We sell valve controls to building-services contractors, and they keep meeting old globe valves whose pneumatic operators are finished while the valve itself is fine. I want a retrofit kit: a linkage with its own small electric rotary actuator, which one fitter puts on the valve with hand tools and without draining the pipe. Plan on 5,000 sets a year at a works cost of about €90 a set.

The valve is fixed. Its bonnet has a plain spigot, 28.5 mm across and 9 mm high, with a 1-20 UNEF male thread above it. The stem has a 1/4-28 UNF male thread, and its tip stands 52 mm above the shoulder under the spigot at mid-stroke. Full stroke is 12.7 mm, but some valves need only 5 mm. We need at least 400 N at the stem, both ways, and a full stroke in under 150 s. A jammed valve mustn't bend anything. Pipes get in the way, so the kit has to face any direction. Handles included, stay within 150 mm to either side of the valve's axis, 125 mm in front, 30 mm behind and 225 mm above that shoulder. Keep it under 2.5 kg, because he holds it up with one hand.

The existing controllers have three wires and no earth: neutral, live to open, live to close, anywhere from 100 to 240 V AC. The cable entry must suit 1/2-14 NPSM fittings. Some valves close upward, so he must be able to reverse the direction without rewiring. If the power fails, the valve stays where it is, and he can then move it by hand; whatever he presses to free it should take less than 15 N. Plant rooms run from -20 to +45 °C, and pipes drip.

# The design

**What the stem asks of the shaft**

The actuator turns and the stem slides, so the first choice is how to convert one into the other. 400 N at the stem is what must be left after friction. I also need a figure for a jammed valve, and that depends on the conversion.

A crank is the simplest. For 12.7 mm over 95 degrees its radius is 12.7 / (2 sin 47.5°) = 8.6 mm. At the ends of the stroke its effective arm falls to 5.8 mm, so a motor that stalls at 7 N m pushes 1,200 N just where the plug meets its seat. The crank pin also swings 2.8 mm sideways, and something must keep that off the stem's packing.

A rack and pinion gives the same push all the way. With 12 teeth of module 1.27 the pitch radius is 7.62 mm: 0.133 mm a degree, and 5 / 0.00762 = 656 N at 5 N m before friction. Eighteen teeth would be easier to fit on a shaft, but give only 437 N, and a sixth lost to friction would take that below 400. So it is 12 teeth. The stall load is then 7 / 0.00762 = 919 N, and I design the load path for 1,000 N.

The small pinion has a price. Its root is 13.2 mm across and the shaft is 12.7 mm, which would leave a quarter of a millimetre of rim. I step the shaft down to 8 mm under the teeth, and drive the pinion through a 22 mm boss beside them, on two flats. The rim is then 2.6 mm. The 8 mm part carries bending only: 978 N of tooth load between bushes 43 mm apart gives about 9.2 N m, or 190 MPa. Half-hard C360 brass yields near 300. The lever's 1,230 N, explained below, makes it 254; the notch at the shaft's sharp shoulder and fatigue come on top, and have to be worked out before release.

The teeth push the rack away with 919 x tan 20° = 335 N. Two sintered bronze guides, 34 mm apart and equally far from the pinion, take that and keep side load off the stem.

**Screwing it on, then aiming it**

Two threads have to be run onto a valve that can't turn, with pipes around it. If the case were fixed to the bonnet thread, it would face wherever the thread ended. So the brass collar turns in the case's foot while it is screwed on, and the brass stem adapter turns in the rack's foot. Afterwards two M4 screws, reached through the open back, stand on the collar's shoulder and jack the foot up against a retaining ring. At 1 N m they give 2 x 1.2 = 2.4 kN, well above 919 N, so the case doesn't lift and drop as the load reverses.

The case is one sheet of 3.04 mm stainless 304, laser-cut and folded into front wall, sides, foot and a plate that runs out beside the valve. A casting would need its own tool and then machining; at 5,000 a year and €90 I prefer cut and folded sheet. The foot alone is too thin for the thrust, so an 8 mm plate is welded in. A folded 1.9 mm cover closes the upper part of the back and carries the rear bush.

**The actuator hangs on the shaft**

With 30 mm behind the axis, the actuator must go in front. It is carried by the drive shaft, and a stud 82 mm away takes the reaction, 7 / 0.082 = 85 N. The stud's head stands in a slot, so a slightly eccentric shaft doesn't strain the case.

The shaft is held by friction, so the fitter can set any angle between actuator and rack. A V-bolt pulls it into a notch that the jaw and the hub's bore share. At 3 N m a nut, each leg pulls 2.2 kN. Four contact lines at 45 degrees carry 3.1 kN each, and 4 x 3,100 x 0.00635 x 0.12 = 9.5 N m, against 7.

For the cost aim I take a catalogue gear motor of 12 x 10 mm and add four gear stages, 274 : 1. It is cut off at 22 mN m, which is 6 N m at the output without losses and about 5 with them. The motor's pinion is moulded nylon and the first gear acetal. The slower gears and the hub's sector are pressed and sintered, so no teeth are cut. Base, housing and cover are moulded in flame-retardant PC-ABS.

**Letting go by hand**

A worm would hold the valve, but the lever couldn't drive back through it. Spur gears can be driven back, so the motor's own drag has to hold, and one gear must slide out of mesh for hand use. At the sector the teeth carry 5 / 0.028 = 179 N, and sliding them at a friction of 0.3 takes 54 N. At the first gear the two meshes carry about 20 N together, so 6 N. The first gear is the one that slides: 4 mm against a spring, which parts it from the motor's pinion by 0.6 mm. Pointed tooth ends help it back in. The lever sits under the clamp's nuts and turns the shaft directly.

Two end stops slide 40 degrees each in curved slots. They allow 102 degrees, or 13.6 mm, down to 22 degrees, or 2.9 mm. A dial in the cover works a code switch that reverses the direction.

**Water and mains**

The cable enters through a moulded fitting on a squeezed gasket, the dial has an O-ring, the cover laps over a lip, and the button's well drains outward. With no earth wire, the mains part has to be double insulated inside the plastic case.

**Putting it together**

The foot plate is welded in, then come front bush, stud, collar, ring and lock screws. Shaft and pinion follow, then the rack with its adapter and guides, then the rear cover. In the actuator, the motor and stops go into the housing. The gears are laid on the base's pins, the first one with silicone grease on its teeth and pin, and the two halves are screwed together. Clamp, lever, board, dial and spring follow, and the cover goes on last. The finished actuator slides over shaft and stud.

**Check against the brief**

- Bonnet and stem threads: met; the stem enters the adapter by 10 mm at mid-stroke.
- Stroke: 12.7 mm isn't shown yet. The stops allow 13.6 mm at the rack; I estimate 0.5 mm of play on a stem loaded both ways, which leaves 13.1. A full 12.7 mm there takes 99 degrees, not 95. The play must be summed with its tolerances; above 0.8 mm, the stops need longer slots. The short 5 mm stroke is met, as the stops close to 2.9.
- 400 N: to be tested; I estimate 550 N after friction.
- Under 150 s: to be tested. 99 degrees take 75 motor turns, 75 s at the nominal 60 rpm; I expect 95 to 115 s under load.
- Jammed valve: to be tested. The 7 N m rests on a current limit that isn't in the model yet; the motor's 45 mN m could give 12 before losses. The pinion's roots (about 230 MPa, an estimate) are the place to watch. The lever can load them harder than the motor does: 130 N on the grip's middle gives 130 x 0.072 / 0.00762 = 1,230 N before friction, just short of where the clamp slips. That would bend a foot plate of 6.35 mm, which the motor alone brings to about 200 MPa, level with the proof strength of 304. So it is 8 mm thick: 200 x 1,230 / 919 x (6.35 / 8)² = 169 MPa, for some 35 g more and a taller collar. Dry metal can grip better than the 0.12 I count on, so the slip is no safeguard: the grip is also printed with a limit of 80 N, which even at its tip gives only 80 x 0.11 / 0.00762 = 1,155 N. The test has to include the lever's load, for the pinion's sake: at 1,230 N its roots reach some 308 MPa, so a sintered grade that bears this must be chosen first.
- Any direction, hand tools, no draining: met; the collar turns freely in the foot until it is locked, spanners and hexagon keys do the work, and the bonnet stays shut.
- Cable entry: met; the fitting has a 1/2-14 NPSM thread, 13 mm deep.
- Room: met. 144 mm at the cable gland and 122 at the lever, of 150; 110 of 125 in front at the shaft's end, 26 of 30 behind, and 201 of 225 high with the lever raised. The lever reaches further than the case; that is the price of its leverage. The gland is elbowed, because a straight one would send the cable out sideways with only 17 mm to turn in. It turns the cable down within the 42 mm beyond the fitting, and a locknut and seal fix its aim; it costs a little more.
- Mass: met. The budget is 1.8 kg; adding up the pieces gives about 2.0, over that but under the 2.5 allowed.
- Supply and reversing: to be tested; only the bare board and its direction switch are drawn, so the circuit, its insulation and its software still have to be proved.
- Holding without power: to be tested. A seated valve puts about 15 mN m back on the gearhead, and I expect its drag to be about 30.
- Moving it by hand: to be tested. 400 N at the stem takes 3 N m, or 42 N on the grip's middle before friction.
- Release under 15 N: to be tested. On a loaded valve the teeth carry 20 N, and they also press the gear's pin against its plastic guides with up to 19 N. The spring takes 6 N when pressed, and teeth and pin are greased: at a friction of 0.15 that makes 6 + (20 + 19) x 0.15 = 12 N. Dry, at 0.3, it would be 18 N, and with a spring of 10.6 N some 22. But so weak a spring might not put the gear back in mesh. Trials must show the force, and whether the gear still goes back.
- Temperature and drips: to be tested; I claim no IP rating.
- €90: not costed. The sheet case, sintered gears and catalogue motor serve it.

Other weak spots: the stem adapter has only 0.1 mm of end play and may bind in some sets. Cover and housing have sharp inside corners. The output hub has a thin edge. The pointer stands well above the deck, so it reads with parallax. Before release, the adapter clip's groove needs a tolerance sum, the corners radii and the hub's edge more metal.

design.py (build123d, millimetres) builds the pieces and their assembly, and ends with product, the parts list, where each made piece names the folder of its shop programs. Its other words: bodies: what moves as one, the first standing still; joins: how the copies of a body hold; joints: a tree, each at 0 in the pose drawn; holds_by: the pair that keeps a setting, or hand, or load; stops: copies that meet at the end of a range; couples: gears, screws, belts and cables; springs: their two ends; cables: drawn only; order: each copy with the way it comes from, and how far; show: about six seconds of the product at work; stands: false if it is held, hung or bolted down; mounted: what a wall, door or bench holds; part_of: the larger machine; yearly: how many are made in a year; spec: the ratings, loads, sizes and flows of such a product. Part 1 of 2:

FILE: design.py
"""Rack and pinion retrofit linkage for globe valves, with its 5 N m rotary actuator."""

import math

from build123d import *


# Linkage. The valve's axis is z, and the collar's underside is z = 0.
HEIGHT, FOOT_Z, SIDE, FRONT, BACK = 165, 14, 38, -31, 14
SHEET, SHEET_R = 3.04, 3.04
THIN, THIN_R = 1.9, 1.9
PLATE_END, PLATE_LOW, RELIEF = 116, 64, 3.6
SIDE_LOW, FOOT_HALF, FOOT_END, HEEL = 20.5, 31.5, 26, 2  # behind HEEL the sides reach down to the foot
SIDE_SCREWS = [(6, 145), (6, 92)]
CLINCH_D = 5.4  # shank of an M4 clinch nut
SHAFT_X, SHAFT_Z, SHAFT_D, SHAFT_END = -12, 113, 12.7, -110
SWING = 51  # each way from mid-stroke: 95 degrees of stroke, and a reserve for play and seating
COLLAR_D = 44
BED_Z, BED_T, BED_END = FOOT_Z + SHEET, 8, 24  # the foot plate
NECK_D, NECK_TOP, NECK_PLAY, RING_Z = 32, 29.65, 0.3, BED_Z + BED_T
SHOULDER_Z, LOCK_SCREWS = FOOT_Z - 0.8, [(-20, 0), (20, 0)]  # two screws stand on the collar's shoulder and jack the foot against the ring
SPANNER_D, SPANNER_DEPTH, SPANNER_Z, SPANNER_ANGLE = 5.2, 4.5, 6, 45  # for a DIN 1810 B pin spanner
BONNET_D, BONNET_PITCH, SPIGOT_D, SPIGOT_H, SET_Z = 25.4, 1.27, 28.6, 9, 4.5  # 1-20 UNEF bonnet
PINION, ROOT_R = (1.27, 12, 0.45), 0.35  # module, teeth, shift: 20 diametral pitch
PINION_Y, JOURNAL_D, PLAY = (-15.5, 6.6), 8, 0.04
BOSS_D, BOSS_H, SEAT_H, SEAT_FLATS = 22, 9, 6.5, 10.5  # the pinion's boss takes the shaft's flats, clear of the teeth
FLATS_PLAY = 0.1  # across the shaft's flats, for a socket that is left as sintered and hardened
FRONT_BUSH, REAR_BUSH = (SHAFT_D, 15.875, 6.35, 22.2, 1.6), (JOURNAL_D, 12, 8, 16, 2)  # bore, outside, length, flange
SHAFT_CLIP_Y, SHAFT_TAIL = 18, 21
RACK_W, RACK_BACK, RACK_Z, RACK_TEETH = 12, 5.5, (62, 143), 12
STIRRUP_W, STIRRUP_H, STIRRUP_FLOOR, WINDOW = 23, 16, 7, (15, 5)  # the rack's foot, in which the adapter swivels
GUIDE_H, GUIDE_WALL, GUIDE_X, GUIDE_TAP, GUIDE_Z = 10, 3, 10.5, 11, (SHAFT_Z - 17, SHAFT_Z + 17)
ADAPTER_D, ADAPTER_H, ADAPTER_FLATS, FLATS_H, SHANK_D, SHANK_H, SHANK_PLAY = 19, 20, 17, 8, 9, 11, 0.15
SHANK_CLIP_Z = ADAPTER_H + STIRRUP_FLOOR + 0.05
STEM_D, STEM_PITCH, STEM_TAP, STEM_DRILL, LOCK_Z = 6.35, 0.907, 12, 15, 6  # 1/4-28 UNF valve stem
SET_SCREW_BRASS_D, SET_SCREW_BRASS_L, SET_SCREW_BRASS_PITCH, SET_SCREW_BRASS_KEY, SET_SCREW_BRASS_SOCKET = 4, 6, 0.7, 2, 2.5
SET_SCREW_BRASS_TIP, SET_SCREW_BRASS_OUT, SET_SCREW_BRASS_IN = 1.9, 0.9, 1  # a soft tip that spares the stem's thread
RING_32, RING_22, RING_8 = (30.3, 1.5, 3.6, 5.2, 4.7), (21, 1.2, 2.8, 4.2, 3.6), (7.6, 0.8, 1.5, 3.2, 1.8)  # DIN 471: groove, thickness, width, lug, gap
CLIP_7, CLIP_2 = (7, 14, 0.9), (2.3, 6, 0.6)  # DIN 6799: groove, outside, thickness
RACK_DATUM = SHAFT_X + PINION[0] * (PINION[1] / 2 + PINION[2])
RACK_TIP = RACK_DATUM - PINION[0]
LIFT = math.radians(PINION[0] * PINION[1] / 2)  # mm a degree

# Actuator. Its z runs along the drive shaft from the back of the case, its y is up.
STAND_OFF, NOSE, TAIL, HALF, CORNER = 2, -19, 94.5, 33, 5
DECK, STEP, RIM, TOP, CROWN, CROWN_DROP, DECK_SLOPE = 20, 18.5, 42, 61, 26, 1.5, 0.1
WALL, RIM_WALL, LIP, DRAFT, GAP = 2, 2.6, 1.3, 1, 0.15
CEILING = DECK - WALL
DIMPLES = [(x, y) for x in (25, 36.5, 46.5, 51.5) for y in (-29, 29)]
DIAL, DIAL_D, DIAL_STEP, DISC = (29.5, 15.5), 9.6, 36, (65.5, -4.5)
BUTTON = [(56, -32.6), (72.5, -32.6), (72.5, -9.5), (61, -9.5)]
BUTTON_LOW, PUSH, SOCKET_D, SOCKET_Z, WELL_FLOOR = 57, 4, 5, 49, 1.6
FITTING_X, FITTING_Y, FITTING_Z, BLOCK, BLOCK_END, BARREL_D, BARREL_END = 75, -15, 48, 27, 101, 26, 120
FITTING_SEAT, FITTING_WALL, HEEL_X, TUNNEL_D, TUNNEL_Z = 47.4, 2.3, TAIL - 0.4, 8.4, 5
FITTING_SCREWS, WIRE_HOLE, WIRE_HOLE_D = [(86, FITTING_Y - 9), (86, FITTING_Y + 9)], (82.5, FITTING_Y), 7
GASKET_X, GASKET_T, GASKET_Z = (76, 92.6), 1.5, FITTING_SEAT - 1.2  # squeezed by a fifth when the fitting seats
CONDUIT_D, CONDUIT_PITCH, CONDUIT_CORE, CONDUIT_TAP, CABLE_D = 20.9, 1.814, 19, 13, 6.5  # 1/2-14 NPSM conduit thread
ELBOW_X, ELBOW_DROP, LOCKNUT, LOCK_SEAL_T = 22, 8, (27, 5), 2  # the elbowed gland: place of its outlet, flats and height of its locknut, and the seal under that
CASE_SCREWS, CASE_SEAT = [(-12.5, 26), (-12.5, -26)], 6
COVER_SCREWS, COVER_SEAT = [(27, 24.5), (27, -24.5), (86, 24.5), FITTING_SCREWS[0]], CEILING - WALL  # the last runs on into the fitting
BOARD = [(22.5, -20), (43, -20), (43, -12), (72, -12), (72, -28), (82, -28), (82, -20), (90, -20), (90, 20.5), (82, 20.5), (82, 29), (31, 29), (31, 20.5), (22.5, 20.5)]
BOARD_Z, BOARD_T, BOARD_SCREWS, BOARD_REST = 25.5, 1.6, [(27, -15), (36, 24.5), (77, -23.5)], (64, 20)
MAINS_PADS, MOTOR_PADS = [(85, 4.5), (85, -3), (85, -10.5)], [(33.5, -16), (35.5, -16)]  # pins of the screw terminal and the motor's socket
SWITCH_H, DIAL_FLANGE, FLANGE_T, TAIL_STUD = 3, TOP - WALL - 2.4, 1.9, 82
DIAL_RING, SLEEVE_BORE, FINGER = (9.5, 1.5), 12, (7.4, 2, 1.2)  # O-ring: bore, cord; the dial's stop finger: reach, width, height
LEAD_IN, LEAD_R, DIAL_LEAD, SLEEVE_LEAD = 0.4, 0.3, 15, 20  # ISO 3601-2 lead-ins for the O-ring: radial depth, edge radius, angles

# Gear train, 274 : 1. Each mesh is (module, pinion's teeth, wheel's teeth); pinions take the shift and wheels give it.
MESHES, SHIFT, BACKLASH = [(0.5, 14, 48), (0.6, 14, 60), (0.8, 12, 48), (1, 12, 56)], 0.3, 0.1
BEARINGS = [195, -66, 8, 0]  # the direction from each wheel to its pinion
FIRST_Z, SECOND_Z, THIRD_Z, SECTOR_Z = (10, 13, 19.5), (9, 13.5, 17.5), (4, 9.5, 13), (4, 9)
FIRST_WAIST, POINT, MOTOR_PINION_Z = (FIRST_Z[0] + FIRST_Z[2]) / 2, 0.5, 9.6  # POINT: the tooth ends that slide into mesh
SECTOR_TEETH, HUB_D, HUB_DISC, HUB_END, HUB_FLATS, HUB_BORE, HUB_TOP = 17, 26, 31, 22, 19, 15, 26
PIN_D, SLOW_PIN_D, PIN_H, RELEASE_Z, TIGHT, PIN_TIGHT = 3, 4, 20, (2.5, 59.5), 0.05, 0.02
MOTOR_Z, MOTOR_SCREWS, SPRING = CEILING + 1.6, 4.5, (0.5, 5.6, 16, 37.5)  # spring: wire, outside, coils, free length
SPRING_Z = BOARD_Z + 4, SOCKET_Z - 1.2
CLIP_Z = FIRST_Z[0] - 0.8, FIRST_Z[2], SPRING_Z[1]  # two clips hold the first gear, the third seats the spring
CUP_D, CUP_Z = 11, CLIP_Z[1] + 0.6  # room in the deck for a first pinion long enough to stay in mesh when released

# Shaft clamp and lever
JAW_X, JAW_HALF, JAW_EDGE, JAW_Z, JAW_R = -18, 19.5, 18, (21, 40), 1.5 * THIN
JAW_HOLES, JAW_HOLE_D = [(-9, 14.5), (-9, -14.5)], 5
BOLT_D, BOLT_Y, BOLT_Z, BOLT_END, BOLT_R, BOLT_THREAD = 5, 13.5, 30.5, -36.5, 7.5, 24
BOLT_APEX = (SHAFT_D + BOLT_D) / 2 * math.sqrt(2)
LEVER_W, LEVER_FOOT, LEVER_TOP, GRIP_X, GRIP_WALL = 17.5, (25, 35.5), 42.3, (-110, -33.5), 1.5
LEVER_T, LEVER_R = 2.28, 3.42  # 13 gauge
POINTER_D, POINTER_WALL, POINTER_H, POINTER_TIP, PEG, PEG_D = 36.5, 2.8, 11.5, -27, (-1.5, 16.7), 2.2
STOP_R, STOP_W, STOP_H, STOP_ANGLES = 22.5, 8, 3.2, (59, 99)  # each stop clamps anywhere between these angles
TRACK_W, SLOT_W, NUT_W, STOP_PLATE_T, STOP_WEB = 7.6, 4.3, 7.4, 4.5, 2
STOP_POSTS = [(-11, 17), (-11, -17), (17, 27.5), (17, -27.5)]


def polar(r, angle, about=(0, 0)):
    return about[0] + r * math.cos(math.radians(angle)), about[1] + r * math.sin(math.radians(angle))


AXES, PHASES = [(0, 0)], [0]  # of motor, first, second and third gear and hub, worked back from the hub
for (module, small, large), bearing in zip(MESHES[::-1], BEARINGS[::-1]):
    AXES.insert(0, polar(module * (small + large) / 2, bearing, AXES[0]))
    PHASES.insert(0, bearing + 180 + 180 / small - (PHASES[0] - bearing) * large / small)
MOTOR, FIRST, SECOND, THIRD, HUB = AXES
STOPS = [polar(STOP_R, side * STOP_ANGLES[0]) for side in (1, -1)]
UP = Align.CENTER, Align.CENTER, Align.MIN
DOWN = Align.CENTER, Align.CENTER, Align.MAX


def gear(module, teeth, shift, slim=1):
    """A 20 degree spur gear with a tooth on +x. Each flank is an arc through three points of the involute; slim thins the teeth."""
    pitch, pressure = module * teeth / 2, math.radians(20)
    base, root, tip = pitch * math.cos(pressure), pitch + module * (shift - 1.25), pitch + module * (shift + 1)
    half = (module * (math.pi / 2 + 2 * shift * math.tan(pressure)) - BACKLASH / 2) / (2 * pitch) + math.tan(pressure) - pressure
    radii = max(base, root), (max(base, root) + tip) / 2, tip
    flank = [(r, slim * math.degrees(half - math.tan(a := math.acos(base / r)) + a)) for r in radii]
    edges = []
    for at in (360 * k / teeth for k in range(teeth)):
        for side in (-1, 1):
            edges.append(Edge.make_three_point_arc(*(polar(r, at + side * a) for r, a in flank)))
            if base > root:
                edges.append(Edge.make_line(polar(root, at + side * flank[0][1]), polar(base, at + side * flank[0][1])))
        edges.append(Edge.make_line(polar(tip, at - flank[-1][1]), polar(tip, at + flank[-1][1])))
        edges.append(Edge.make_line(polar(root, at + flank[0][1]), polar(root, at + 360 / teeth - flank[0][1])))
    outline = Face(Wire(edges))
    return outline if outline.normal_at().Z > 0 else -outline


def pinion_of(mesh, slim=1):
    return gear(mesh[0], mesh[1], SHIFT, slim)


def wheel_of(mesh, slim=1):
    return gear(mesh[0], mesh[2], -SHIFT, slim)


def bend(centre, out, up, thickness, radius, length):
    """A right-angle bend in sheet: the wall arrives along out and the flange leaves along up. It runs from centre along up x out."""
    with BuildPart() as quarter:
        with BuildSketch(Plane(centre, x_dir=out, z_dir=Vector(up).cross(Vector(out)))):
            Circle(radius + thickness)
            Circle(radius, mode=Mode.SUBTRACT)
            Rectangle(20, 20, align=Align.MIN, mode=Mode.INTERSECT)
        extrude(amount=length)
    return quarter.part


def span(x0, x1, y0, y1, mode=Mode.ADD):
    """A rectangle by its sides."""
    with Locations((x0, y0)):
        Rectangle(x1 - x0, y1 - y0, align=Align.MIN, mode=mode)


def rod(places, d, z0, z1, mode=Mode.ADD):
    """Straight bosses or holes."""
    with Locations(*[(x, y, z0) for x, y in places]):
        Cylinder(d / 2, z1 - z0, align=UP, mode=mode)


def boss(places, d, root, tip, mode=Mode.ADD):
    """Drafted bosses or cored holes, d across at the tip."""
    radii = d / 2 + abs(tip - root) * math.tan(math.radians(DRAFT * 0.6)), d / 2
    with Locations(*[(x, y, min(root, tip)) for x, y in places]):
        Cone(*(radii if tip > root else radii[::-1]), abs(tip - root), align=UP, mode=mode)


def turned(*profile):
    """A solid of revolution about z from its (radius, z) corners."""
    with BuildPart() as body:
        with BuildSketch(Plane.XZ):
            Polygon(*profile, align=None)
        revolve(axis=Axis.Z)
    return body.part


# ---- Linkage


def make_frame():
    x, y, z = SIDE - SHEET - SHEET_R, FRONT + SHEET + SHEET_R, FOOT_Z + SHEET + SHEET_R  # where the bends start
    with BuildPart() as frame:
        with BuildSketch(Plane.XZ.offset(-FRONT)) as wall:
            span(-x, x, SIDE_LOW, HEIGHT)
            span(-FOOT_HALF, FOOT_HALF, z, HEIGHT)
            span(0, PLATE_END, PLATE_LOW, HEIGHT)
            fillet(wall.vertices().group_by(Axis.X)[-1], 5)
            with Locations((x, PLATE_LOW - RELIEF / 2)):
                Circle(RELIEF / 2, mode=Mode.SUBTRACT)
            with Locations((SHAFT_X, SHAFT_Z)):
                Circle(FRONT_BUSH[1] / 2, mode=Mode.SUBTRACT)
            with Locations((SHAFT_X + TAIL_STUD, SHAFT_Z)):
                Circle(3.3, mode=Mode.SUBTRACT)
        extrude(amount=-SHEET)
        for at, top in ((-SIDE, HEIGHT), (SIDE - SHEET, PLATE_LOW - RELIEF)):
            with BuildSketch(Plane.YZ.offset(at)) as side:
                span(y, BACK, SIDE_LOW, top)
                span(HEEL, BACK, FOOT_Z, top)
                fillet(side.vertices().filter_by_position(Axis.X, HEEL, HEEL), 1.5)
            extrude(amount=SHEET)
        add(bend((-x, y, SIDE_LOW), (-1, 0, 0), (0, 1, 0), SHEET, SHEET_R, HEIGHT - SIDE_LOW))
        add(bend((x, y, PLATE_LOW - RELIEF), (1, 0, 0), (0, 1, 0), SHEET, SHEET_R, PLATE_LOW - RELIEF - SIDE_LOW))
        add(bend((FOOT_HALF, y, z), (0, 0, -1), (0, 1, 0), SHEET, SHEET_R, 2 * FOOT_HALF))
        with BuildSketch(Plane.XY.offset(FOOT_Z)) as foot:
            span(-FOOT_HALF, FOOT_HALF, y, FOOT_END)
            span(-SIDE + SHEET + 0.3, SIDE - SHEET - 0.3, HEEL, FOOT_END)
            span(-SIDE, SIDE, BACK + 0.5, FOOT_END)
            fillet(foot.vertices().group_by(Axis.Y)[-1], 2)
            Circle((NECK_D + NECK_PLAY) / 2, mode=Mode.SUBTRACT)
            SlotCenterToCenter(2 * LOCK_SCREWS[1][0], 4.5, mode=Mode.SUBTRACT)  # lets the lock screws through
        extrude(amount=SHEET)
        with Locations(*[Plane((-SIDE, *at), z_dir=(-1, 0, 0)) for at in SIDE_SCREWS], *[Plane((GUIDE_X, FRONT, at), z_dir=(0, -1, 0)) for at in GUIDE_Z]):
            CounterSinkHole(2.25, 4.5, SHEET, 90)
    return frame.part


def make_foot_plate(tapped=True):
    """Carries the valve's thrust from the collar to both sides."""
    half, front = SIDE - SHEET - 0.3, FRONT + SHEET + SHEET_R
    with BuildPart() as plate:
        with BuildSketch() as plan:
            span(-half, half, front, BED_END)
            chamfer(plan.vertices().group_by(Axis.Y)[-1], BED_END - BACK)
            Circle((NECK_D + NECK_PLAY) / 2, mode=Mode.SUBTRACT)
        extrude(amount=BED_T)
        if tapped:
            rod(LOCK_SCREWS, 4, 0, BED_T, Mode.SUBTRACT)
    return plate.part


def make_rear_cover():
    reach, left, near = THIN + THIN_R, SHEET - SIDE, FRONT + SHEET + 0.3
    x0, x1, y, z = left + reach, SIDE - reach, BACK - THIN_R, HEIGHT - reach  # where the bends start
    low, high = PLATE_LOW + 1, z - 2
    with BuildPart() as cover:
        with BuildSketch(Plane.XZ.offset(-BACK)):
            span(x0, x1, low, high)
            span(x0 + 2, x1 - 2, low, z)
            with Locations((SHAFT_X, SHAFT_Z)):
                Circle(REAR_BUSH[1] / 2, mode=Mode.SUBTRACT)
            with Locations(*[(GUIDE_X, at) for at in GUIDE_Z]):
                Circle(2.25, mode=Mode.SUBTRACT)
        extrude(amount=-THIN)
        with BuildSketch(Plane.YZ.offset(left)):
            span(-2, y, low, high)
            with Locations(*SIDE_SCREWS):
                Circle(CLINCH_D / 2, mode=Mode.SUBTRACT)
        extrude(amount=THIN)
        with BuildSketch(Plane.YZ.offset(SIDE)):
            Polygon((near, low), (y, low), (y, high), (y - 4, HEIGHT - THIN - 0.4), (near, HEIGHT - THIN - 0.4), align=None)
        extrude(amount=-THIN)
        with BuildSketch(Plane.XY.offset(HEIGHT)) as roof:
            Polygon((left + 0.4, near), (SIDE, near), (SIDE, y - 6), (x1 - 2, y), (x0 + 2, y), (left + 0.4, y - 6), align=None)
            fillet(roof.vertices().group_by(Axis.Y)[0], SHEET_R)
        extrude(amount=-THIN)
        add(bend((x0, y, high), (-1, 0, 0), (0, -1, 0), THIN, THIN_R, high - low))
        add(bend((x1, y, low), (1, 0, 0), (0, -1, 0), THIN, THIN_R, high - low))
        add(bend((x1 - 2, y, z), (0, 0, 1), (0, -1, 0), THIN, THIN_R, x1 - x0 - 4))
    return cover.part


def make_drive_shaft():
    """Its z is the product's y."""
    r, journal, groove = SHAFT_D / 2, (JOURNAL_D - PLAY) / 2, RING_8[0] / 2
    front, back = PINION_Y[0], PINION_Y[0] + SEAT_H - 0.2
    with BuildPart() as shaft:
        add(turned((0, SHAFT_END + 1.5), (1.5, SHAFT_END), (r - 0.8, SHAFT_END), (r, SHAFT_END + 0.8), (r, FRONT - STAND_OFF), (r - PLAY / 2, FRONT - STAND_OFF),
                   (r - PLAY / 2, back), (journal, back), (journal, SHAFT_CLIP_Y), (groove, SHAFT_CLIP_Y), (groove, SHAFT_CLIP_Y + 0.9),
                   (journal, SHAFT_CLIP_Y + 0.9), (journal, SHAFT_TAIL - 0.5), (journal - 0.5, SHAFT_TAIL), (0, SHAFT_TAIL)))
        with BuildSketch(Plane.XY.offset(front)):
            Circle(r)
            Rectangle(SHAFT_D, SEAT_FLATS - FLATS_PLAY, mode=Mode.SUBTRACT)
        extrude(amount=back - front, mode=Mode.SUBTRACT)
    return shaft.part


def make_pinion():
    length = PINION_Y[1] - PINION_Y[0] - 0.1
    with BuildPart() as pinion:
        with BuildSketch() as teeth:
            add(gear(*PINION))
            fillet(teeth.vertices().sort_by_distance((0, 0, 0))[:2 * PINION[1]], ROOT_R)
        extrude(amount=length)
        rod([HUB], BOSS_D, 0, BOSS_H)
        rod([HUB], JOURNAL_D, 0, length, Mode.SUBTRACT)
        with BuildSketch():
            Circle(SHAFT_D / 2)
            Rectangle(SHAFT_D, SEAT_FLATS, mode=Mode.INTERSECT)
        extrude(amount=SEAT_H, mode=Mode.SUBTRACT)
    return pinion.part


def make_rack(drilled=True):
    pitch, slope, root = math.pi * PINION[0], math.tan(math.radians(20)), RACK_DATUM + 1.25 * PINION[0]
    wide, narrow = (pitch / 4 + BACKLASH / 2 + slope * (RACK_DATUM - x) for x in (RACK_TIP, root))
    with BuildPart() as rack:
        with BuildSketch(Plane.XZ) as side:
            span(RACK_TIP, RACK_BACK, *RACK_Z)
            span(-STIRRUP_W / 2, STIRRUP_W / 2, RACK_Z[0], RACK_Z[0] + STIRRUP_H)
            fillet(side.vertices().filter_by_position(Axis.Y, 0, RACK_Z[1] - 1), 2)
            with Locations((0, RACK_Z[0] + STIRRUP_FLOOR + WINDOW[1] / 2)):
                RectangleRounded(*WINDOW, 0.5, mode=Mode.SUBTRACT)
            with Locations(*[(0, SHAFT_Z + (k - RACK_TEETH // 2) * pitch) for k in range(RACK_TEETH + 1)]):
                Polygon((RACK_TIP, -wide), (root, -narrow), (root, narrow), (RACK_TIP, wide), align=None, mode=Mode.SUBTRACT)
        extrude(amount=RACK_W / 2, both=True)
        if drilled:
            rod([(0, 0)], SHANK_D, RACK_Z[0], RACK_Z[0] + STIRRUP_FLOOR, Mode.SUBTRACT)
    return rack.part


def make_rack_guide(tapped=True):
    ends = (FRONT + SHEET, -1), (BACK, 1)
    with BuildPart() as guide:
        with BuildSketch() as plan:
            span(GUIDE_X - 4.5, GUIDE_X + 4.5, FRONT + SHEET, BACK)
            span(RACK_TIP - GUIDE_WALL, GUIDE_X, -RACK_W / 2 - GUIDE_WALL, RACK_W / 2 + GUIDE_WALL)
            fillet(plan.vertices(), 1.5)
            span(RACK_TIP - 0.25, RACK_BACK + 0.05, -RACK_W / 2 - 0.15, RACK_W / 2 + 0.15, Mode.SUBTRACT)
        extrude(amount=GUIDE_H / 2, both=True)
        if tapped:
            with Locations(*[Plane((GUIDE_X, y, 0), z_dir=(0, way, 0)) for y, way in ends]):
                Hole(2, GUIDE_TAP)
                Hole(1.65, GUIDE_TAP + 2)
    return guide.part

def make_stem_adapter():
    """It turns in the rack's foot, so that it can be run onto the stem. Its shoulder pushes and its clip pulls."""
    r, shank, top = ADAPTER_D / 2, (SHANK_D - SHANK_PLAY) / 2, ADAPTER_H + SHANK_H
    with BuildPart() as adapter:
        add(turned((0, 0), (r - 0.5, 0), (r, 0.5), (r, ADAPTER_H - 0.5), (r - 0.5, ADAPTER_H), (shank, ADAPTER_H), (shank, top - 0.5), (shank - 0.5, top), (0, top)))
        with Locations((0, 0, SHANK_CLIP_Z)):
            add(make_washer(CLIP_7[0], SHANK_D, CLIP_7[2] + 0.05), mode=Mode.SUBTRACT)
        with BuildSketch():  # for a 17 mm spanner
            Circle(ADAPTER_D)
            Rectangle(ADAPTER_FLATS - 0.1, 2 * ADAPTER_D, mode=Mode.SUBTRACT)
        extrude(amount=FLATS_H, mode=Mode.SUBTRACT)
        rod([(0, 0)], STEM_D, 0, STEM_TAP, Mode.SUBTRACT)
        rod([(0, 0)], 5.5, 0, STEM_DRILL, Mode.SUBTRACT)
        with Locations(Plane((0, r, LOCK_Z), z_dir=(0, 1, 0))):
            Hole(2, r)
    return adapter.part


def make_collar():
    """It turns freely in the foot while it is screwed onto the bonnet; then the frame is aimed and locked."""
    r, neck, groove, low, high = COLLAR_D / 2, NECK_D / 2, RING_32[0] / 2, RING_Z - 0.1, RING_Z + RING_32[1]
    with BuildPart() as collar:
        add(turned((SPIGOT_D / 2, 0), (r - 0.5, 0), (r, 0.5), (r, SHOULDER_Z), (neck, SHOULDER_Z), (neck, low), (groove, low), (groove, high), (neck, high),
                   (neck, NECK_TOP - 0.5), (neck - 0.5, NECK_TOP), (BONNET_D / 2, NECK_TOP), (BONNET_D / 2, SPIGOT_H), (SPIGOT_D / 2, SPIGOT_H)))
        with Locations(Plane((0, r, SET_Z), z_dir=(0, 1, 0))):
            Hole(2.5, r)
        with Locations(Plane((*polar(r, SPANNER_ANGLE), SPANNER_Z), z_dir=polar(1, SPANNER_ANGLE))):
            Hole(SPANNER_D / 2, SPANNER_DEPTH)
    return collar.part


# ---- Clamp and lever


def make_jaw():
    low, high = JAW_Z
    x, reach, notch = JAW_X + THIN + JAW_R, THIN + JAW_R, SHAFT_D / math.sqrt(2)
    with BuildPart() as jaw:
        with BuildSketch(Plane.YZ.offset(JAW_X)):
            span(-JAW_HALF, JAW_HALF, low + reach, high - reach)
            with Locations((-BOLT_Y, BOLT_Z), (BOLT_Y, BOLT_Z)):
                Circle(BOLT_D / 2 + 0.2, mode=Mode.SUBTRACT)
        extrude(amount=THIN)
        with BuildSketch(Plane.XY.offset(low)) as seat:  # keyed on the hub
            strike = STOP_ANGLES[0] + SWING
            root = polar(STOP_W / 2, strike + 90, polar(STOP_R - 3.5, strike))  # a shoulder that meets the end stop square on
            tip = polar((JAW_HALF - root[1]) / math.sin(math.radians(strike)), strike, root)
            Polygon((x, 0), (15, 0), (15, 6), (1, JAW_EDGE), root, tip, (x, JAW_HALF), align=None)
            mirror(about=Plane.XZ)
            fillet(seat.vertices().filter_by_position(Axis.X, x + 0.1, 0), 0.6)
            fillet(seat.vertices().filter_by_position(Axis.X, 0, 15), 6)
            add(hub_nose(0.3), mode=Mode.SUBTRACT)
        extrude(amount=THIN)
        with BuildSketch(Plane.XY.offset(high)) as vee:  # grips the shaft by friction
            span(x, 2, -JAW_HALF, JAW_HALF)
            Polygon((-notch, 0), (-3, 3 - notch), (-3, -13), (2, -13), (2, 13), (-3, 13), (-3, notch - 3), align=None, mode=Mode.SUBTRACT)
            fillet(vee.vertices().filter_by_position(Axis.X, -notch - 1, 2), 1)
            with Locations((PEG[0], PEG[1]), (PEG[0], -PEG[1])):
                Circle(PEG_D / 2 + 0.15, mode=Mode.SUBTRACT)
            with Locations(*JAW_HOLES):
                Circle(JAW_HOLE_D / 2, mode=Mode.SUBTRACT)
        extrude(amount=-THIN)
        add(bend((x, -JAW_HALF, low + reach), (0, 0, -1), (1, 0, 0), THIN, JAW_R, 2 * JAW_HALF))
        add(bend((x, JAW_HALF, high - reach), (0, 0, 1), (1, 0, 0), THIN, JAW_R, 2 * JAW_HALF))
    return jaw.part


def make_v_bolt():
    knee = BOLT_APEX - BOLT_Y
    with BuildPart() as bolt:
        with BuildLine():
            FilletPolyline((BOLT_END, -BOLT_Y), (knee, -BOLT_Y), (BOLT_APEX, 0), (knee, BOLT_Y), (BOLT_END, BOLT_Y), radius=BOLT_R)
        with BuildSketch(Plane((BOLT_END, -BOLT_Y, 0), z_dir=(1, 0, 0))):
            Circle(BOLT_D / 2)
        sweep()
        chamfer(bolt.edges().group_by(Axis.X)[0], 0.5)
    return bolt.part


def make_lever():
    x, z, tip = JAW_X - LEVER_T - LEVER_R, LEVER_TOP - LEVER_T, GRIP_X[0] + GRIP_WALL
    with BuildPart() as lever:
        with BuildSketch(Plane.YZ.offset(JAW_X)) as foot:
            span(-JAW_HALF - 1, JAW_HALF + 1, *LEVER_FOOT)
            fillet(foot.vertices(), 2)
            span(-LEVER_W / 2, LEVER_W / 2, BOLT_Z, z - LEVER_R)
            fillet(foot.vertices().group_by(Axis.Y)[-2].filter_by_position(Axis.X, -LEVER_W, LEVER_W), 1)
            with Locations((-BOLT_Y, BOLT_Z), (BOLT_Y, BOLT_Z)):
                Circle(BOLT_D / 2 + 0.2, mode=Mode.SUBTRACT)
        extrude(amount=-LEVER_T)
        with BuildSketch(Plane.XY.offset(z)):
            span(tip + LEVER_W / 2, x, -LEVER_W / 2, LEVER_W / 2)
            with Locations((tip + LEVER_W / 2, 0)):
                Circle(LEVER_W / 2)
        extrude(amount=LEVER_T)
        add(bend((x, LEVER_W / 2, z - LEVER_R), (0, 0, 1), (-1, 0, 0), LEVER_T, LEVER_R, -LEVER_W))
    return lever.part


def make_grip():
    tip, end = GRIP_X
    r = LEVER_W / 2 + GRIP_WALL
    with BuildPart() as grip:
        with BuildSketch(Plane.XY.offset(LEVER_TOP - LEVER_T / 2)):
            span(tip + r, end, -r, r)
            with Locations((tip + r, 0)):
                Circle(r)
        extrude(amount=LEVER_T / 2 + GRIP_WALL, both=True)
        fillet(grip.edges().filter_by(Plane.XY).filter_by_position(Axis.X, tip - 1, end - 1).filter_by(lambda e: e.length > 2 * r), 2.2)
        add(make_lever(), mode=Mode.SUBTRACT)
    return grip.part


def make_pointer(staked=True):
    r, pegs = POINTER_D / 2, [(PEG[0], PEG[1]), (PEG[0], -PEG[1])]
    with BuildPart() as pointer:
        boss([HUB], POINTER_D - 0.2, POINTER_H, 0)
        boss([HUB], POINTER_D - 2 * POINTER_WALL, 0, POINTER_H, Mode.SUBTRACT)
        with BuildSketch(Plane.XY.offset(POINTER_H)):
            Polygon((POINTER_TIP, -1), (-r, -1.5), (4.5 - r, -1.2), (4.5 - r, 1.2), (-r, 1.5), (POINTER_TIP, 1), align=None)
            span(r - 4.5, r - 1, -1.2, 1.2)
        extrude(amount=-3)
        rod(pegs, PEG_D, -THIN - (0 if staked else 1.5 * PEG_D), 0)
        if staked:
            rod(pegs, 2 * PEG_D, -THIN - 1.5 * PEG_D / 4, -THIN)
    return pointer.part


def make_end_stop(drilled=True):
    """It points away from the shaft along +x. Its two feet reach through the deck, so that the screw clamps steel on steel."""
    half = STOP_W / 2
    with BuildPart() as stop:
        with BuildSketch(Plane.XY.offset(0.2)) as plan:
            Polygon((-3.6, -half), (2.4, -half), (5.7, 0), (2.4, half), (-3.6, half), align=None)
            fillet(plan.vertices(), 0.8)
        extrude(amount=STOP_H - 0.2)
        with BuildSketch(Plane.XY.offset(0.2)):
            RectangleRounded(TRACK_W - 0.4, 4.4, 0.5)
            Rectangle(SLOT_W, STOP_W, mode=Mode.SUBTRACT)
        extrude(amount=-WALL - 0.2)
        if drilled:
            rod([HUB], 4.2, -WALL, STOP_H, Mode.SUBTRACT)
    return stop.part


def make_stop_plate():
    """Lies under the deck between the case's walls. Each stop's screw slides in a slot, and a groove behind it keeps the nut from turning."""
    half = HALF - WALL - 0.5
    with BuildPart() as plate:
        with BuildSketch() as plan:
            Polygon((20, -half), (20, half), (-9, half), (-9, 24), (-14, 20), (-14, -20), (-9, -24), (-9, -half), align=None)
            Circle(HUB_D / 2 + 2.1, mode=Mode.SUBTRACT)
            span(-20, 0, -9, 9, Mode.SUBTRACT)
            fillet(plan.vertices(), 0.8)
            add(stop_track(SLOT_W, 1), mode=Mode.SUBTRACT)
        extrude(amount=-STOP_PLATE_T)
        with BuildSketch(Plane.XY.offset(-STOP_WEB)):
            add(stop_track(NUT_W, 1.5))
        extrude(amount=-STOP_PLATE_T, mode=Mode.SUBTRACT)
    return plate.part


# ---- Gear train


def hub_nose(play=0):
    with BuildSketch() as nose:
        Circle((HUB_END + play) / 2)
        Rectangle(2 * HUB_END, HUB_FLATS + play, mode=Mode.INTERSECT)
    return nose.sketch


def make_hub(grooved=True):
    arc = 180 * SECTOR_TEETH / MESHES[3][2]
    with BuildPart() as hub:
        with BuildSketch(Plane.XY.offset(SECTOR_Z[0])) as sector:
            add(wheel_of(MESHES[3]))
            Polygon(HUB, polar(60, -arc), polar(60, arc), align=None, mode=Mode.INTERSECT)
            Circle(HUB_DISC / 2)
            fillet(sector.vertices().filter_by_position(Axis.X, 0, HUB_DISC / 3), 2)
        extrude(amount=SECTOR_Z[1] - SECTOR_Z[0])
        rod([HUB], HUB_END, 0, SECTOR_Z[0])
        rod([HUB], HUB_D, SECTOR_Z[1], JAW_Z[0])
        with BuildSketch(Plane.XY.offset(JAW_Z[0])):
            add(hub_nose())
        extrude(amount=HUB_TOP - JAW_Z[0])
        with BuildSketch():  # two flats make a vee for the shaft
            Circle(HUB_BORE / 2)
            with Locations((-SHAFT_D / math.sqrt(2), 0)):
                Rectangle(HUB_D, HUB_D, rotation=-45, align=Align.MIN, mode=Mode.INTERSECT)
        extrude(amount=HUB_TOP, mode=Mode.SUBTRACT)
        if grooved:
            with BuildSketch(Plane.XY.offset(JAW_Z[0] + THIN)):
                Circle(HUB_D / 2)
                Circle(RING_22[0] / 2, mode=Mode.SUBTRACT)
            extrude(amount=1.3, mode=Mode.SUBTRACT)
    return hub.part


def cluster(lower, upper, heights, bore):
    """Two gears in one piece."""
    with BuildPart() as pair:
        for outline, z0, z1 in zip((lower, upper), heights, heights[1:]):
            with BuildSketch(Plane.XY.offset(z0)):
                add(outline)
            extrude(amount=z1 - z0)
        rod([HUB], bore, heights[0], heights[2], Mode.SUBTRACT)
    return pair.part


def make_first_gear():
    low, step, high = FIRST_Z
    with BuildPart() as first:
        loft([Pos(Z=z) * wheel_of(MESHES[0], slim) for z, slim in ((low, 1), (step - POINT, 1), (step, 0.3))], ruled=True)
        with BuildSketch(Plane.XY.offset(step)):
            add(pinion_of(MESHES[1]))
        extrude(amount=high - step)
        rod([HUB], PIN_D, low, high, Mode.SUBTRACT)
        for end in (low, high):  # the bore is drafted from both ends
            boss([HUB], PIN_D + 0.12, end, FIRST_WAIST, Mode.SUBTRACT)
    return first.part


def make_second_gear():
    return cluster(pinion_of(MESHES[2]), wheel_of(MESHES[1]), SECOND_Z, PIN_D + 0.15)


def make_third_gear():
    return cluster(pinion_of(MESHES[3]), wheel_of(MESHES[2]), THIRD_Z, SLOW_PIN_D + 0.15)


def make_motor_pinion():
    with BuildPart() as pinion:
        loft([pinion_of(MESHES[0], 0.3), Pos(Z=POINT) * pinion_of(MESHES[0])], ruled=True)
        with BuildSketch(Plane.XY.offset(POINT)):
            add(pinion_of(MESHES[0]))
        extrude(amount=6 - POINT)
        rod([HUB], 5.2, 6, CEILING - MOTOR_PINION_Z - 0.2)
        with BuildSketch():  # pressed on the motor's 3 mm D shaft
            Circle((3 - TIGHT) / 2)
            span(-2, 2, -2, -1, Mode.SUBTRACT)
        extrude(amount=CEILING, mode=Mode.SUBTRACT)
    return pinion.part


def make_release_pin():
    with BuildPart() as pin:
        rod([HUB], PIN_D, *RELEASE_Z)
        chamfer(pin.edges().filter_by(GeomType.CIRCLE), 0.3)
        with Locations(*[(0, 0, z) for z in CLIP_Z]):
            add(make_washer(*CLIP_2[:2], CLIP_2[2] + 0.1), mode=Mode.SUBTRACT)
    return pin.part


def make_spring():
    wire, outside = SPRING[:2]
    return make_washer(outside - 2 * wire, outside, SPRING_Z[1] - SPRING_Z[0])


# ---- Actuator case


def case_plan(z, inset=0, left=NOSE):
    """The case's outline at height z, drawn in by inset."""
    inset += z * math.tan(math.radians(DRAFT))
    with BuildSketch(Plane.XY.offset(z)) as plan:
        span(left + inset, TAIL - inset, inset - HALF, HALF - inset)
        fillet(plan.vertices().group_by(Axis.X)[-1], CORNER - inset)
        fillet(plan.vertices().group_by(Axis.X)[0], CORNER - inset if left == NOSE else max(3.8 - inset, 0.5))
    return plan.sketch


def crown(top):
    """All that lies under the cover's face, which falls off along both long edges."""
    with BuildPart() as under:
        with BuildSketch(Plane.YZ):
            Polygon((-HALF - 1, -1), (HALF + 1, -1), (HALF + 1, top - CROWN_DROP), (CROWN, top), (-CROWN, top), (-HALF - 1, top - CROWN_DROP), align=None)
        extrude(amount=TAIL + 1, both=True)
    return under.part


def case_body():
    """The outside of housing and cover: a low deck under the clamp, and a high box beside it."""
    lean = math.tan(math.radians(DRAFT))
    with BuildPart() as step:
        with BuildSketch(Plane.XZ) as side:
            Polygon((NOSE - 1, DECK), (STEP + DECK * lean, DECK), (STEP + 2 * TOP * lean, 2 * TOP), (NOSE - 1, 2 * TOP), align=None)
            fillet(side.vertices().group_by(Axis.Y)[0].sort_by(Axis.X)[-1], 3)
        extrude(amount=CROWN)
        extrude(step.faces().sort_by(Axis.Y)[0], amount=10, dir=(-lean * DECK_SLOPE, -1, -DECK_SLOPE))  # the deck's edges fall off like the cover's
        mirror(about=Plane.XZ)
    with BuildPart() as body:
        extrude(case_plan(0), amount=TOP + 1, taper=DRAFT)
        add(crown(TOP), mode=Mode.INTERSECT)
        add(step.part, mode=Mode.SUBTRACT)
        skirt = body.faces().filter_by(lambda f: f.bounding_box().min.Z < 1)
        upper = body.faces().filter_by(lambda f: f.bounding_box().min.Z > 1)
        rim = [e for e in upper.edges() if e in skirt.edges() or e.center().Z > TOP - CROWN_DROP and e.center().X < STEP + 2]
        fillet(rim, 1.5)
    return body.part


def stop_track(width, over):
    """The two arcs along which the end stops can be set, longer by over degrees at each end."""
    with BuildSketch() as track:
        for side in (1, -1):
            SlotArc(Edge.make_three_point_arc(*(polar(STOP_R, side * a) for a in (STOP_ANGLES[0] - over, 90, STOP_ANGLES[1] + over))), width)
    return track.sketch


def fitting_notch(z, play):
    with BuildSketch(Plane.XY.offset(z)) as notch:
        span(FITTING_X - play, TAIL + 5, FITTING_Y - BLOCK / 2 - play, FITTING_Y + BLOCK / 2 + play)
        fillet(notch.vertices(), 2 + play)
    return notch.sketch


def gasket_plan(z, play=0):
    with BuildSketch(Plane.XY.offset(z)) as plan:
        with Locations((sum(GASKET_X) / 2, FITTING_Y)):
            RectangleRounded(GASKET_X[1] - GASKET_X[0] + 2 * play, BLOCK + 2 * play, 2 + play)
    return plan.sketch


def make_base():
    with BuildPart() as base:
        extrude(case_plan(0, WALL + GAP), amount=WALL, taper=DRAFT)
        for places, seat in ((CASE_SCREWS, CASE_SEAT), (COVER_SCREWS, COVER_SEAT)):
            boss(places, 8.4, WALL, seat + WALL)
            boss(places, 6, 0, seat, Mode.SUBTRACT)
            rod(places, 3.2, seat, seat + WALL, Mode.SUBTRACT)
        add(extrude(case_plan(0, WALL + GAP), amount=DECK, taper=DRAFT, mode=Mode.PRIVATE), mode=Mode.INTERSECT)
        boss([HUB], HUB_END + 2 * WALL, WALL, SECTOR_Z[0] - 0.2)
        boss([HUB], HUB_END + 0.2, SECTOR_Z[0], 0, Mode.SUBTRACT)
        for at, d, top in ((THIRD, SLOW_PIN_D, THIRD_Z[0]), (SECOND, PIN_D, SECOND_Z[0])):
            boss([at], 2 * d, WALL, top - 0.2)
            boss([at], 2 * d, 0, -1)
            rod([at], d - PIN_TIGHT, 0, top, Mode.SUBTRACT)
        boss(STOP_POSTS, 3, WALL, CEILING - STOP_PLATE_T - 0.2)
        boss([FIRST], 5.6, WALL, CLIP_Z[0] - PUSH - 0.2)
        boss([FIRST], PIN_D + 0.1, FIRST_Z[0], 0, Mode.SUBTRACT)
        for grow, depth, mode in ((2 * WALL, 4.5 + WALL, Mode.ADD), (0, 4.5, Mode.SUBTRACT)):  # tail slot for the stud's head
            with BuildSketch():
                with Locations((TAIL_STUD, 0)):
                    SlotOverall(14 + grow, 10.4 + grow)
            extrude(amount=depth, taper=DRAFT, mode=mode)
    return base.part


def make_housing():
    with BuildPart() as housing:
        add(case_body())
        split(bisect_by=Plane.XY.offset(RIM), keep=Keep.BOTTOM)
        extrude(case_plan(RIM, RIM_WALL - LIP, STEP), amount=2, taper=DRAFT)  # lip for the cover
        extrude(case_plan(0, WALL), amount=CEILING, taper=DRAFT, mode=Mode.SUBTRACT)  # room for the gears
        loft([Pos(Z=DECK - RIM) * case_plan(RIM, RIM_WALL + 0.25, STEP), Pos(Z=2) * case_plan(RIM, RIM_WALL, STEP)], mode=Mode.SUBTRACT)  # room for the board
        boss([HUB], HUB_D + 3.6, CEILING, SECTOR_Z[1] + 0.2)  # sleeve, cut back for the third gear
        with BuildSketch(Plane.XY.offset(CEILING)):
            span(8, HUB_D, -HUB_D / 2 - 2, HUB_D / 2 + 2)
        extrude(amount=-CEILING, taper=-DRAFT, mode=Mode.SUBTRACT)
        boss([HUB], HUB_D + 0.2, 0, DECK, Mode.SUBTRACT)
        with BuildSketch(Plane.XY.offset(CEILING)):
            add(stop_track(TRACK_W, 5))
        extrude(amount=WALL + 1, mode=Mode.SUBTRACT)
        with BuildSketch(Plane.XY.offset(DECK)):
            for start in (STOP_ANGLES[0], -STOP_ANGLES[1]):
                with PolarLocations(STOP_R + 6, 5, start, STOP_ANGLES[1] - STOP_ANGLES[0], endpoint=True):
                    Rectangle(2, 0.6)
        extrude(amount=-0.6, mode=Mode.SUBTRACT)
        # Bosses for screws, pins, motor and board
        boss(CASE_SCREWS, 5.8, CEILING, CASE_SEAT + WALL)
        boss(CASE_SCREWS, 2.25, CASE_SEAT, CEILING + 0.5, Mode.SUBTRACT)
        boss(COVER_SCREWS, 6, DECK, RIM)
        boss(COVER_SCREWS, 3.2, CEILING, RIM, Mode.SUBTRACT)
        for at, d, low in ((THIRD, SLOW_PIN_D, THIRD_Z[2]), (SECOND, PIN_D, SECOND_Z[2])):
            boss([at], d + 3, CEILING, low + 0.2)
            boss([at], d + 3, DECK, PIN_H + 1.8)
            rod([at], d + 0.05, low, PIN_H + 0.3, Mode.SUBTRACT)
        boss([FIRST], 6.4, DECK, SPRING_Z[0])
        boss([FIRST], CUP_D + 2 * WALL, DECK, CUP_Z + WALL)
        boss([FIRST], CUP_D, CEILING, CUP_Z, Mode.SUBTRACT)
        boss([FIRST], PIN_D + 0.1, SPRING_Z[0], CUP_Z, Mode.SUBTRACT)
        with Locations((*MOTOR, MOTOR_Z)):
            Box(12.3, 10.3, 1, align=UP, mode=Mode.SUBTRACT)
        rod([MOTOR], 4.05, CEILING, DECK, Mode.SUBTRACT)  # centres the motor by its boss
        rod([polar(MOTOR_SCREWS, a, MOTOR) for a in (0, 180)], 1.8, CEILING, DECK, Mode.SUBTRACT)
        boss(BOARD_SCREWS, 4.6, DECK, BOARD_Z)
        boss([BOARD_REST], 2, DECK, BOARD_Z)
        boss(BOARD_SCREWS, 1.7, BOARD_Z, DECK, Mode.SUBTRACT)
    return housing.part


def button_plan(z, grow=0):
    with BuildSketch(Plane.XY.offset(z)) as plan:
        Polygon(*BUTTON, align=None)
        offset(amount=grow, kind=Kind.INTERSECTION)
        fillet(plan.vertices().group_by(Axis.Y)[-1], 2 + grow)
    return plan.sketch

def make_cover():
    floor, shelf = BUTTON_LOW - PUSH, GASKET_Z - WALL
    seat, sleeve, mouth = SLEEVE_BORE / 2, DIAL_FLANGE - FLANGE_T - 0.2, DIAL_FLANGE - FLANGE_T + FINGER[2] + 0.2
    land, outside = mouth + LEAD_IN / math.tan(math.radians(SLEEVE_LEAD)), seat + 1.8
    with BuildPart() as ring_seat:  # a rounded mouth, a lead-in and the land that the dial's O-ring seals on
        with BuildSketch(Plane.XZ) as wall:
            Polygon((seat + LEAD_IN, sleeve), (outside, sleeve), (outside + 0.05, TOP - WALL), (seat, TOP - WALL), (seat, land), (seat + LEAD_IN, mouth), align=None)
            fillet([wall.vertices().sort_by_distance((seat, z))[0] for z in (sleeve, land)], LEAD_R)
        revolve(axis=Axis.Z)
    with BuildPart() as room:
        extrude(case_plan(RIM, RIM_WALL, STEP), amount=TOP, taper=DRAFT)
        add(crown(TOP - WALL), mode=Mode.INTERSECT)
        extrude(case_plan(RIM, RIM_WALL - LIP - GAP, STEP), amount=shelf - RIM, taper=DRAFT)  # rebate for the housing's lip
        extrude(button_plan(floor - WELL_FLOOR, 1.9), amount=TOP - floor + 2, taper=-DRAFT, mode=Mode.SUBTRACT)
        extrude(fitting_notch(shelf, WALL + 0.2), amount=TOP, taper=-DRAFT, mode=Mode.SUBTRACT)
    with BuildPart() as cover:
        add(case_body())
        split(bisect_by=Plane.XY.offset(RIM), keep=Keep.TOP)
        add(room.part, mode=Mode.SUBTRACT)
        # Well for the release button. It drains downward, and a collar leads drips round the hole
        extrude(button_plan(floor, 0.3), amount=TOP - floor + 2, taper=-DRAFT, mode=Mode.SUBTRACT)
        boss([FIRST], SOCKET_D + 2.8, floor, floor + 2.5)
        boss([FIRST], SOCKET_D + 0.4, floor - 2, floor + 2.5, Mode.SUBTRACT)
        # Closed pocket for the conduit fitting, with a bed for its gasket
        extrude(fitting_notch(FITTING_SEAT, GAP), amount=TOP, taper=-DRAFT, mode=Mode.SUBTRACT)
        extrude(gasket_plan(GASKET_Z, 0.1), amount=GASKET_T, mode=Mode.SUBTRACT)
        boss(COVER_SCREWS[:3], 5.8, TOP - 1, RIM)
        boss(COVER_SCREWS[:3], 2.2, RIM, TOP - WALL, Mode.SUBTRACT)
        boss(COVER_SCREWS[3:], 5.8, shelf, RIM)
        boss(FITTING_SCREWS, 3.2, RIM, GASKET_Z, Mode.SUBTRACT)
        boss([WIRE_HOLE], WIRE_HOLE_D, RIM, GASKET_Z, Mode.SUBTRACT)
        # Sleeve for the dial's O-ring. Its wider mouth has a gap that limits the dial to two detents
        with Locations(DIAL):
            add(ring_seat.part)
        with BuildSketch(Plane.XY.offset(sleeve)):
            with Locations(DIAL):
                Polygon(polar(FINGER[1] / 2 / math.sin(math.radians(DIAL_STEP)), 180), *(polar(FINGER[1] / 2, side * (DIAL_STEP + 90), polar(SLEEVE_BORE, side * DIAL_STEP)) for side in (-1, 1)), align=None)
        extrude(amount=mouth - sleeve, mode=Mode.SUBTRACT)
        rod([DIAL], DIAL_D + 0.4, TOP - WALL, TOP, Mode.SUBTRACT)
        rod([DISC], 5, TOP - 0.3, TOP, Mode.SUBTRACT)
        with BuildSketch(Plane.XY.offset(TOP - 0.3)):
            with Locations(DIAL), PolarLocations(DIAL_D / 2 + 3, 2, 90 - DIAL_STEP, 2 * DIAL_STEP, endpoint=True):
                Rectangle(2, 0.6)
        extrude(amount=1, mode=Mode.SUBTRACT)
        with BuildSketch(Plane.XY.offset(TOP - 1.4)):
            with Locations(*DIMPLES):
                RectangleRounded(3.8, 2.4, 0.8)
        extrude(amount=2, mode=Mode.SUBTRACT)
    return cover.part


def make_release_button():
    with BuildPart() as hollow:
        extrude(button_plan(BUTTON_LOW, -1.3), amount=6, taper=DRAFT)
        add(crown(TOP - 1), mode=Mode.INTERSECT)
    with BuildPart() as button:
        extrude(button_plan(BUTTON_LOW), amount=6, taper=DRAFT)
        add(crown(TOP + 0.5), mode=Mode.INTERSECT)
        add(hollow.part, mode=Mode.SUBTRACT)
        boss([FIRST], SOCKET_D, TOP - 1, SOCKET_Z)  # slips over the pin, so that the button comes off with the cover
        boss([FIRST], PIN_D + 0.05, SOCKET_Z, RELEASE_Z[1], Mode.SUBTRACT)
    return button.part


def make_dial():
    """Its slot runs out at one side, toward the mark that is set."""
    low, under = BOARD_Z + BOARD_T + SWITCH_H, DIAL_FLANGE - FLANGE_T
    r, land = DIAL_D / 2, TOP - LEAD_IN / math.tan(math.radians(DIAL_LEAD))
    with BuildPart() as dial:
        with BuildSketch(Plane.XZ) as head:  # its end is a lead-in for the O-ring
            Polygon((0, DIAL_FLANGE), (r + 0.04, DIAL_FLANGE), (r, land), (r - LEAD_IN, TOP), (0, TOP), align=None)
            fillet([head.vertices().sort_by_distance((r, z))[0] for z in (land, TOP)], LEAD_R)
        revolve(axis=Axis.Z)
        rod([HUB], SLEEVE_BORE, under, DIAL_FLANGE)  # the flange keeps the O-ring on the sleeve's land
        with BuildSketch(Plane.XY.offset(under)):  # stop finger
            span(0, FINGER[0], -FINGER[1] / 2, FINGER[1] / 2)
        extrude(amount=FINGER[2])
        boss([HUB], DIAL_D - 3, under, TOP - 2.4, Mode.SUBTRACT)
        boss([HUB], 3, TOP - 2.4, low)
        with Locations((0, 0, low)), PolarLocations(0, 2, 0, 180):
            Box(0.85, 2.7, 1.4, align=DOWN)  # cross blade in the switch's rotor
        with Locations((0, 2, TOP)):
            Box(1.2, 8, 1.2, align=DOWN, mode=Mode.SUBTRACT)
    return dial.part


def make_conduit_fitting(tapped=True):
    """Its x is the conduit's axis. The block is screwed into the cover's pocket, and its heel reaches down past the end wall."""
    half, inside, seat, roof = BLOCK / 2, BLOCK / 2 - FITTING_WALL, FITTING_SEAT - FITTING_Z, BLOCK / 2 - WALL
    screws = [(x, y - FITTING_Y) for x, y in FITTING_SCREWS]
    with BuildPart() as fitting:
        with BuildSketch() as plan:
            span(FITTING_X, BLOCK_END, -half, half)
            fillet(plan.vertices(), 2)
        extrude(amount=half, taper=DRAFT, both=True)
        fillet(fitting.edges().group_by(Axis.Z)[-1], 0.8)
        with BuildSketch(Plane.XY.offset(seat)):
            span(0, HEEL_X, -BLOCK, BLOCK)
        extrude(amount=-half, taper=-DRAFT, mode=Mode.SUBTRACT)
        with BuildSketch(Plane.XY.offset(-half)):  # the heel is cored out round the wires' tunnel
            span(HEEL_X - 0.5, BLOCK_END - FITTING_WALL, -inside, inside)
        extrude(amount=half + seat, taper=DRAFT, mode=Mode.SUBTRACT)
        with BuildSketch(Plane.XY.offset(seat)) as rooms:
            span(FITTING_X + 2.6, HEEL_X - 3, -inside, inside)
            span(HEEL_X, BLOCK_END - FITTING_WALL - 0.3, 0.3 - inside, inside - 0.3)
            span(HEEL_X, BLOCK_END, -TUNNEL_D / 2 - WALL, TUNNEL_D / 2 + WALL, Mode.SUBTRACT)
            with Locations(*[(x, math.copysign(half, y)) for x, y in screws]):
                SlotCenterToCenter(2 * (half - screws[1][1]), 5.8, rotation=90, mode=Mode.SUBTRACT)
        extrude(amount=roof - seat, taper=DRAFT, mode=Mode.SUBTRACT)
        boss(screws, 2.2, seat, roof, Mode.SUBTRACT)
        with BuildSketch() as barrel:
            span(BLOCK_END - 1, BARREL_END, 0, BARREL_D / 2)
            fillet(barrel.vertices().sort_by(Axis.X)[-2:].sort_by(Axis.Y)[-1], 1.2)
            with Locations((BLOCK_END + 10, BARREL_D / 2)), GridLocations(2.4, 0, 5, 1):
                Circle(0.6, mode=Mode.SUBTRACT)
        revolve(axis=Axis.X)
        with Locations(Plane.YZ.offset(BARREL_END)):
            Cone(CONDUIT_CORE / 2 - 0.1, CONDUIT_CORE / 2 + 0.15, BARREL_END - BLOCK_END, align=DOWN, mode=Mode.SUBTRACT)
            if tapped:
                Hole(CONDUIT_D / 2, CONDUIT_TAP)
        with Locations(Plane((BLOCK_END, 0, TUNNEL_Z), z_dir=(1, 0, 0))):
            Cone(TUNNEL_D / 2 - 0.2, TUNNEL_D / 2, BLOCK_END - HEEL_X + 4, align=DOWN, mode=Mode.SUBTRACT)
    return fitting.part


def make_gasket():
    with BuildPart() as gasket:
        extrude(gasket_plan(0), amount=GASKET_T)
        rod(FITTING_SCREWS, 3, 0, GASKET_T, Mode.SUBTRACT)
        rod([WIRE_HOLE], WIRE_HOLE_D, 0, GASKET_T, Mode.SUBTRACT)
    return gasket.part


def make_circuit_board():
    with BuildPart() as board:
        with BuildSketch() as plan:
            Polygon(*BOARD, align=None)
            fillet(plan.vertices(), 1.5)
            with Locations(*BOARD_SCREWS):
                Circle(1.35, mode=Mode.SUBTRACT)
            with Locations(*MAINS_PADS):
                Circle(0.65, mode=Mode.SUBTRACT)
        extrude(amount=BOARD_T)
    return board.part


# ---- Bought parts


def make_screw(d, length, head_d=0, head_h=0, sunk=False, key=0):
    """With a countersunk head, a raised one or none; key is its hexagon socket."""
    top = 0 if sunk else head_h
    with BuildPart() as screw:
        Cylinder(d / 2, length, align=DOWN)
        if sunk:
            Cone(d / 2, head_d / 2, (head_d - d) / 2, align=DOWN)
        elif head_d:
            Cylinder(head_d / 2, head_h, align=UP)
            fillet(screw.edges().sort_by(Axis.Z)[-1], min(0.6, head_h / 3))
        if key:
            with BuildSketch(Plane.XY.offset(top)):
                RegularPolygon(key / 2, 6, major_radius=False)
            extrude(amount=-0.4 * d, mode=Mode.SUBTRACT)
    return screw.part


def make_set_screw_brass_screw():
    up = (Align.CENTER, Align.CENTER, Align.MIN)
    with BuildPart() as screw:
        with Locations((0, 0, SET_SCREW_BRASS_OUT)):
            Cylinder(SET_SCREW_BRASS_D / 2, SET_SCREW_BRASS_L - SET_SCREW_BRASS_OUT, align=up)
        chamfer(screw.edges().filter_by(GeomType.CIRCLE), 0.6 * SET_SCREW_BRASS_PITCH)
        with Locations((0, 0, SET_SCREW_BRASS_OUT)):
            Cylinder(SET_SCREW_BRASS_TIP / 2, SET_SCREW_BRASS_IN, align=up, mode=Mode.SUBTRACT)
        with BuildSketch(Plane.XY.offset(SET_SCREW_BRASS_L)):
            RegularPolygon(SET_SCREW_BRASS_KEY / 2, 6, major_radius=False)
        extrude(amount=-SET_SCREW_BRASS_SOCKET, mode=Mode.SUBTRACT)
    return screw.part


def make_set_screw_brass_tip():
    with BuildPart() as tip:
        Cylinder(SET_SCREW_BRASS_TIP / 2, SET_SCREW_BRASS_OUT + SET_SCREW_BRASS_IN, align=(Align.CENTER, Align.CENTER, Align.MIN))
        chamfer(tip.edges().sort_by(Axis.Z)[0], 0.08 * SET_SCREW_BRASS_TIP)
    return tip.part


def make_nut(d, flats, height):
    with BuildPart() as nut:
        Cylinder(0.578 * flats, height, align=UP)
        chamfer(nut.edges().filter_by(GeomType.CIRCLE), 0.07 * flats)
        with BuildSketch():
            RegularPolygon(flats / 2, 6, major_radius=False)
            Circle(d / 2, mode=Mode.SUBTRACT)
        extrude(amount=height, mode=Mode.INTERSECT)
    return nut.part
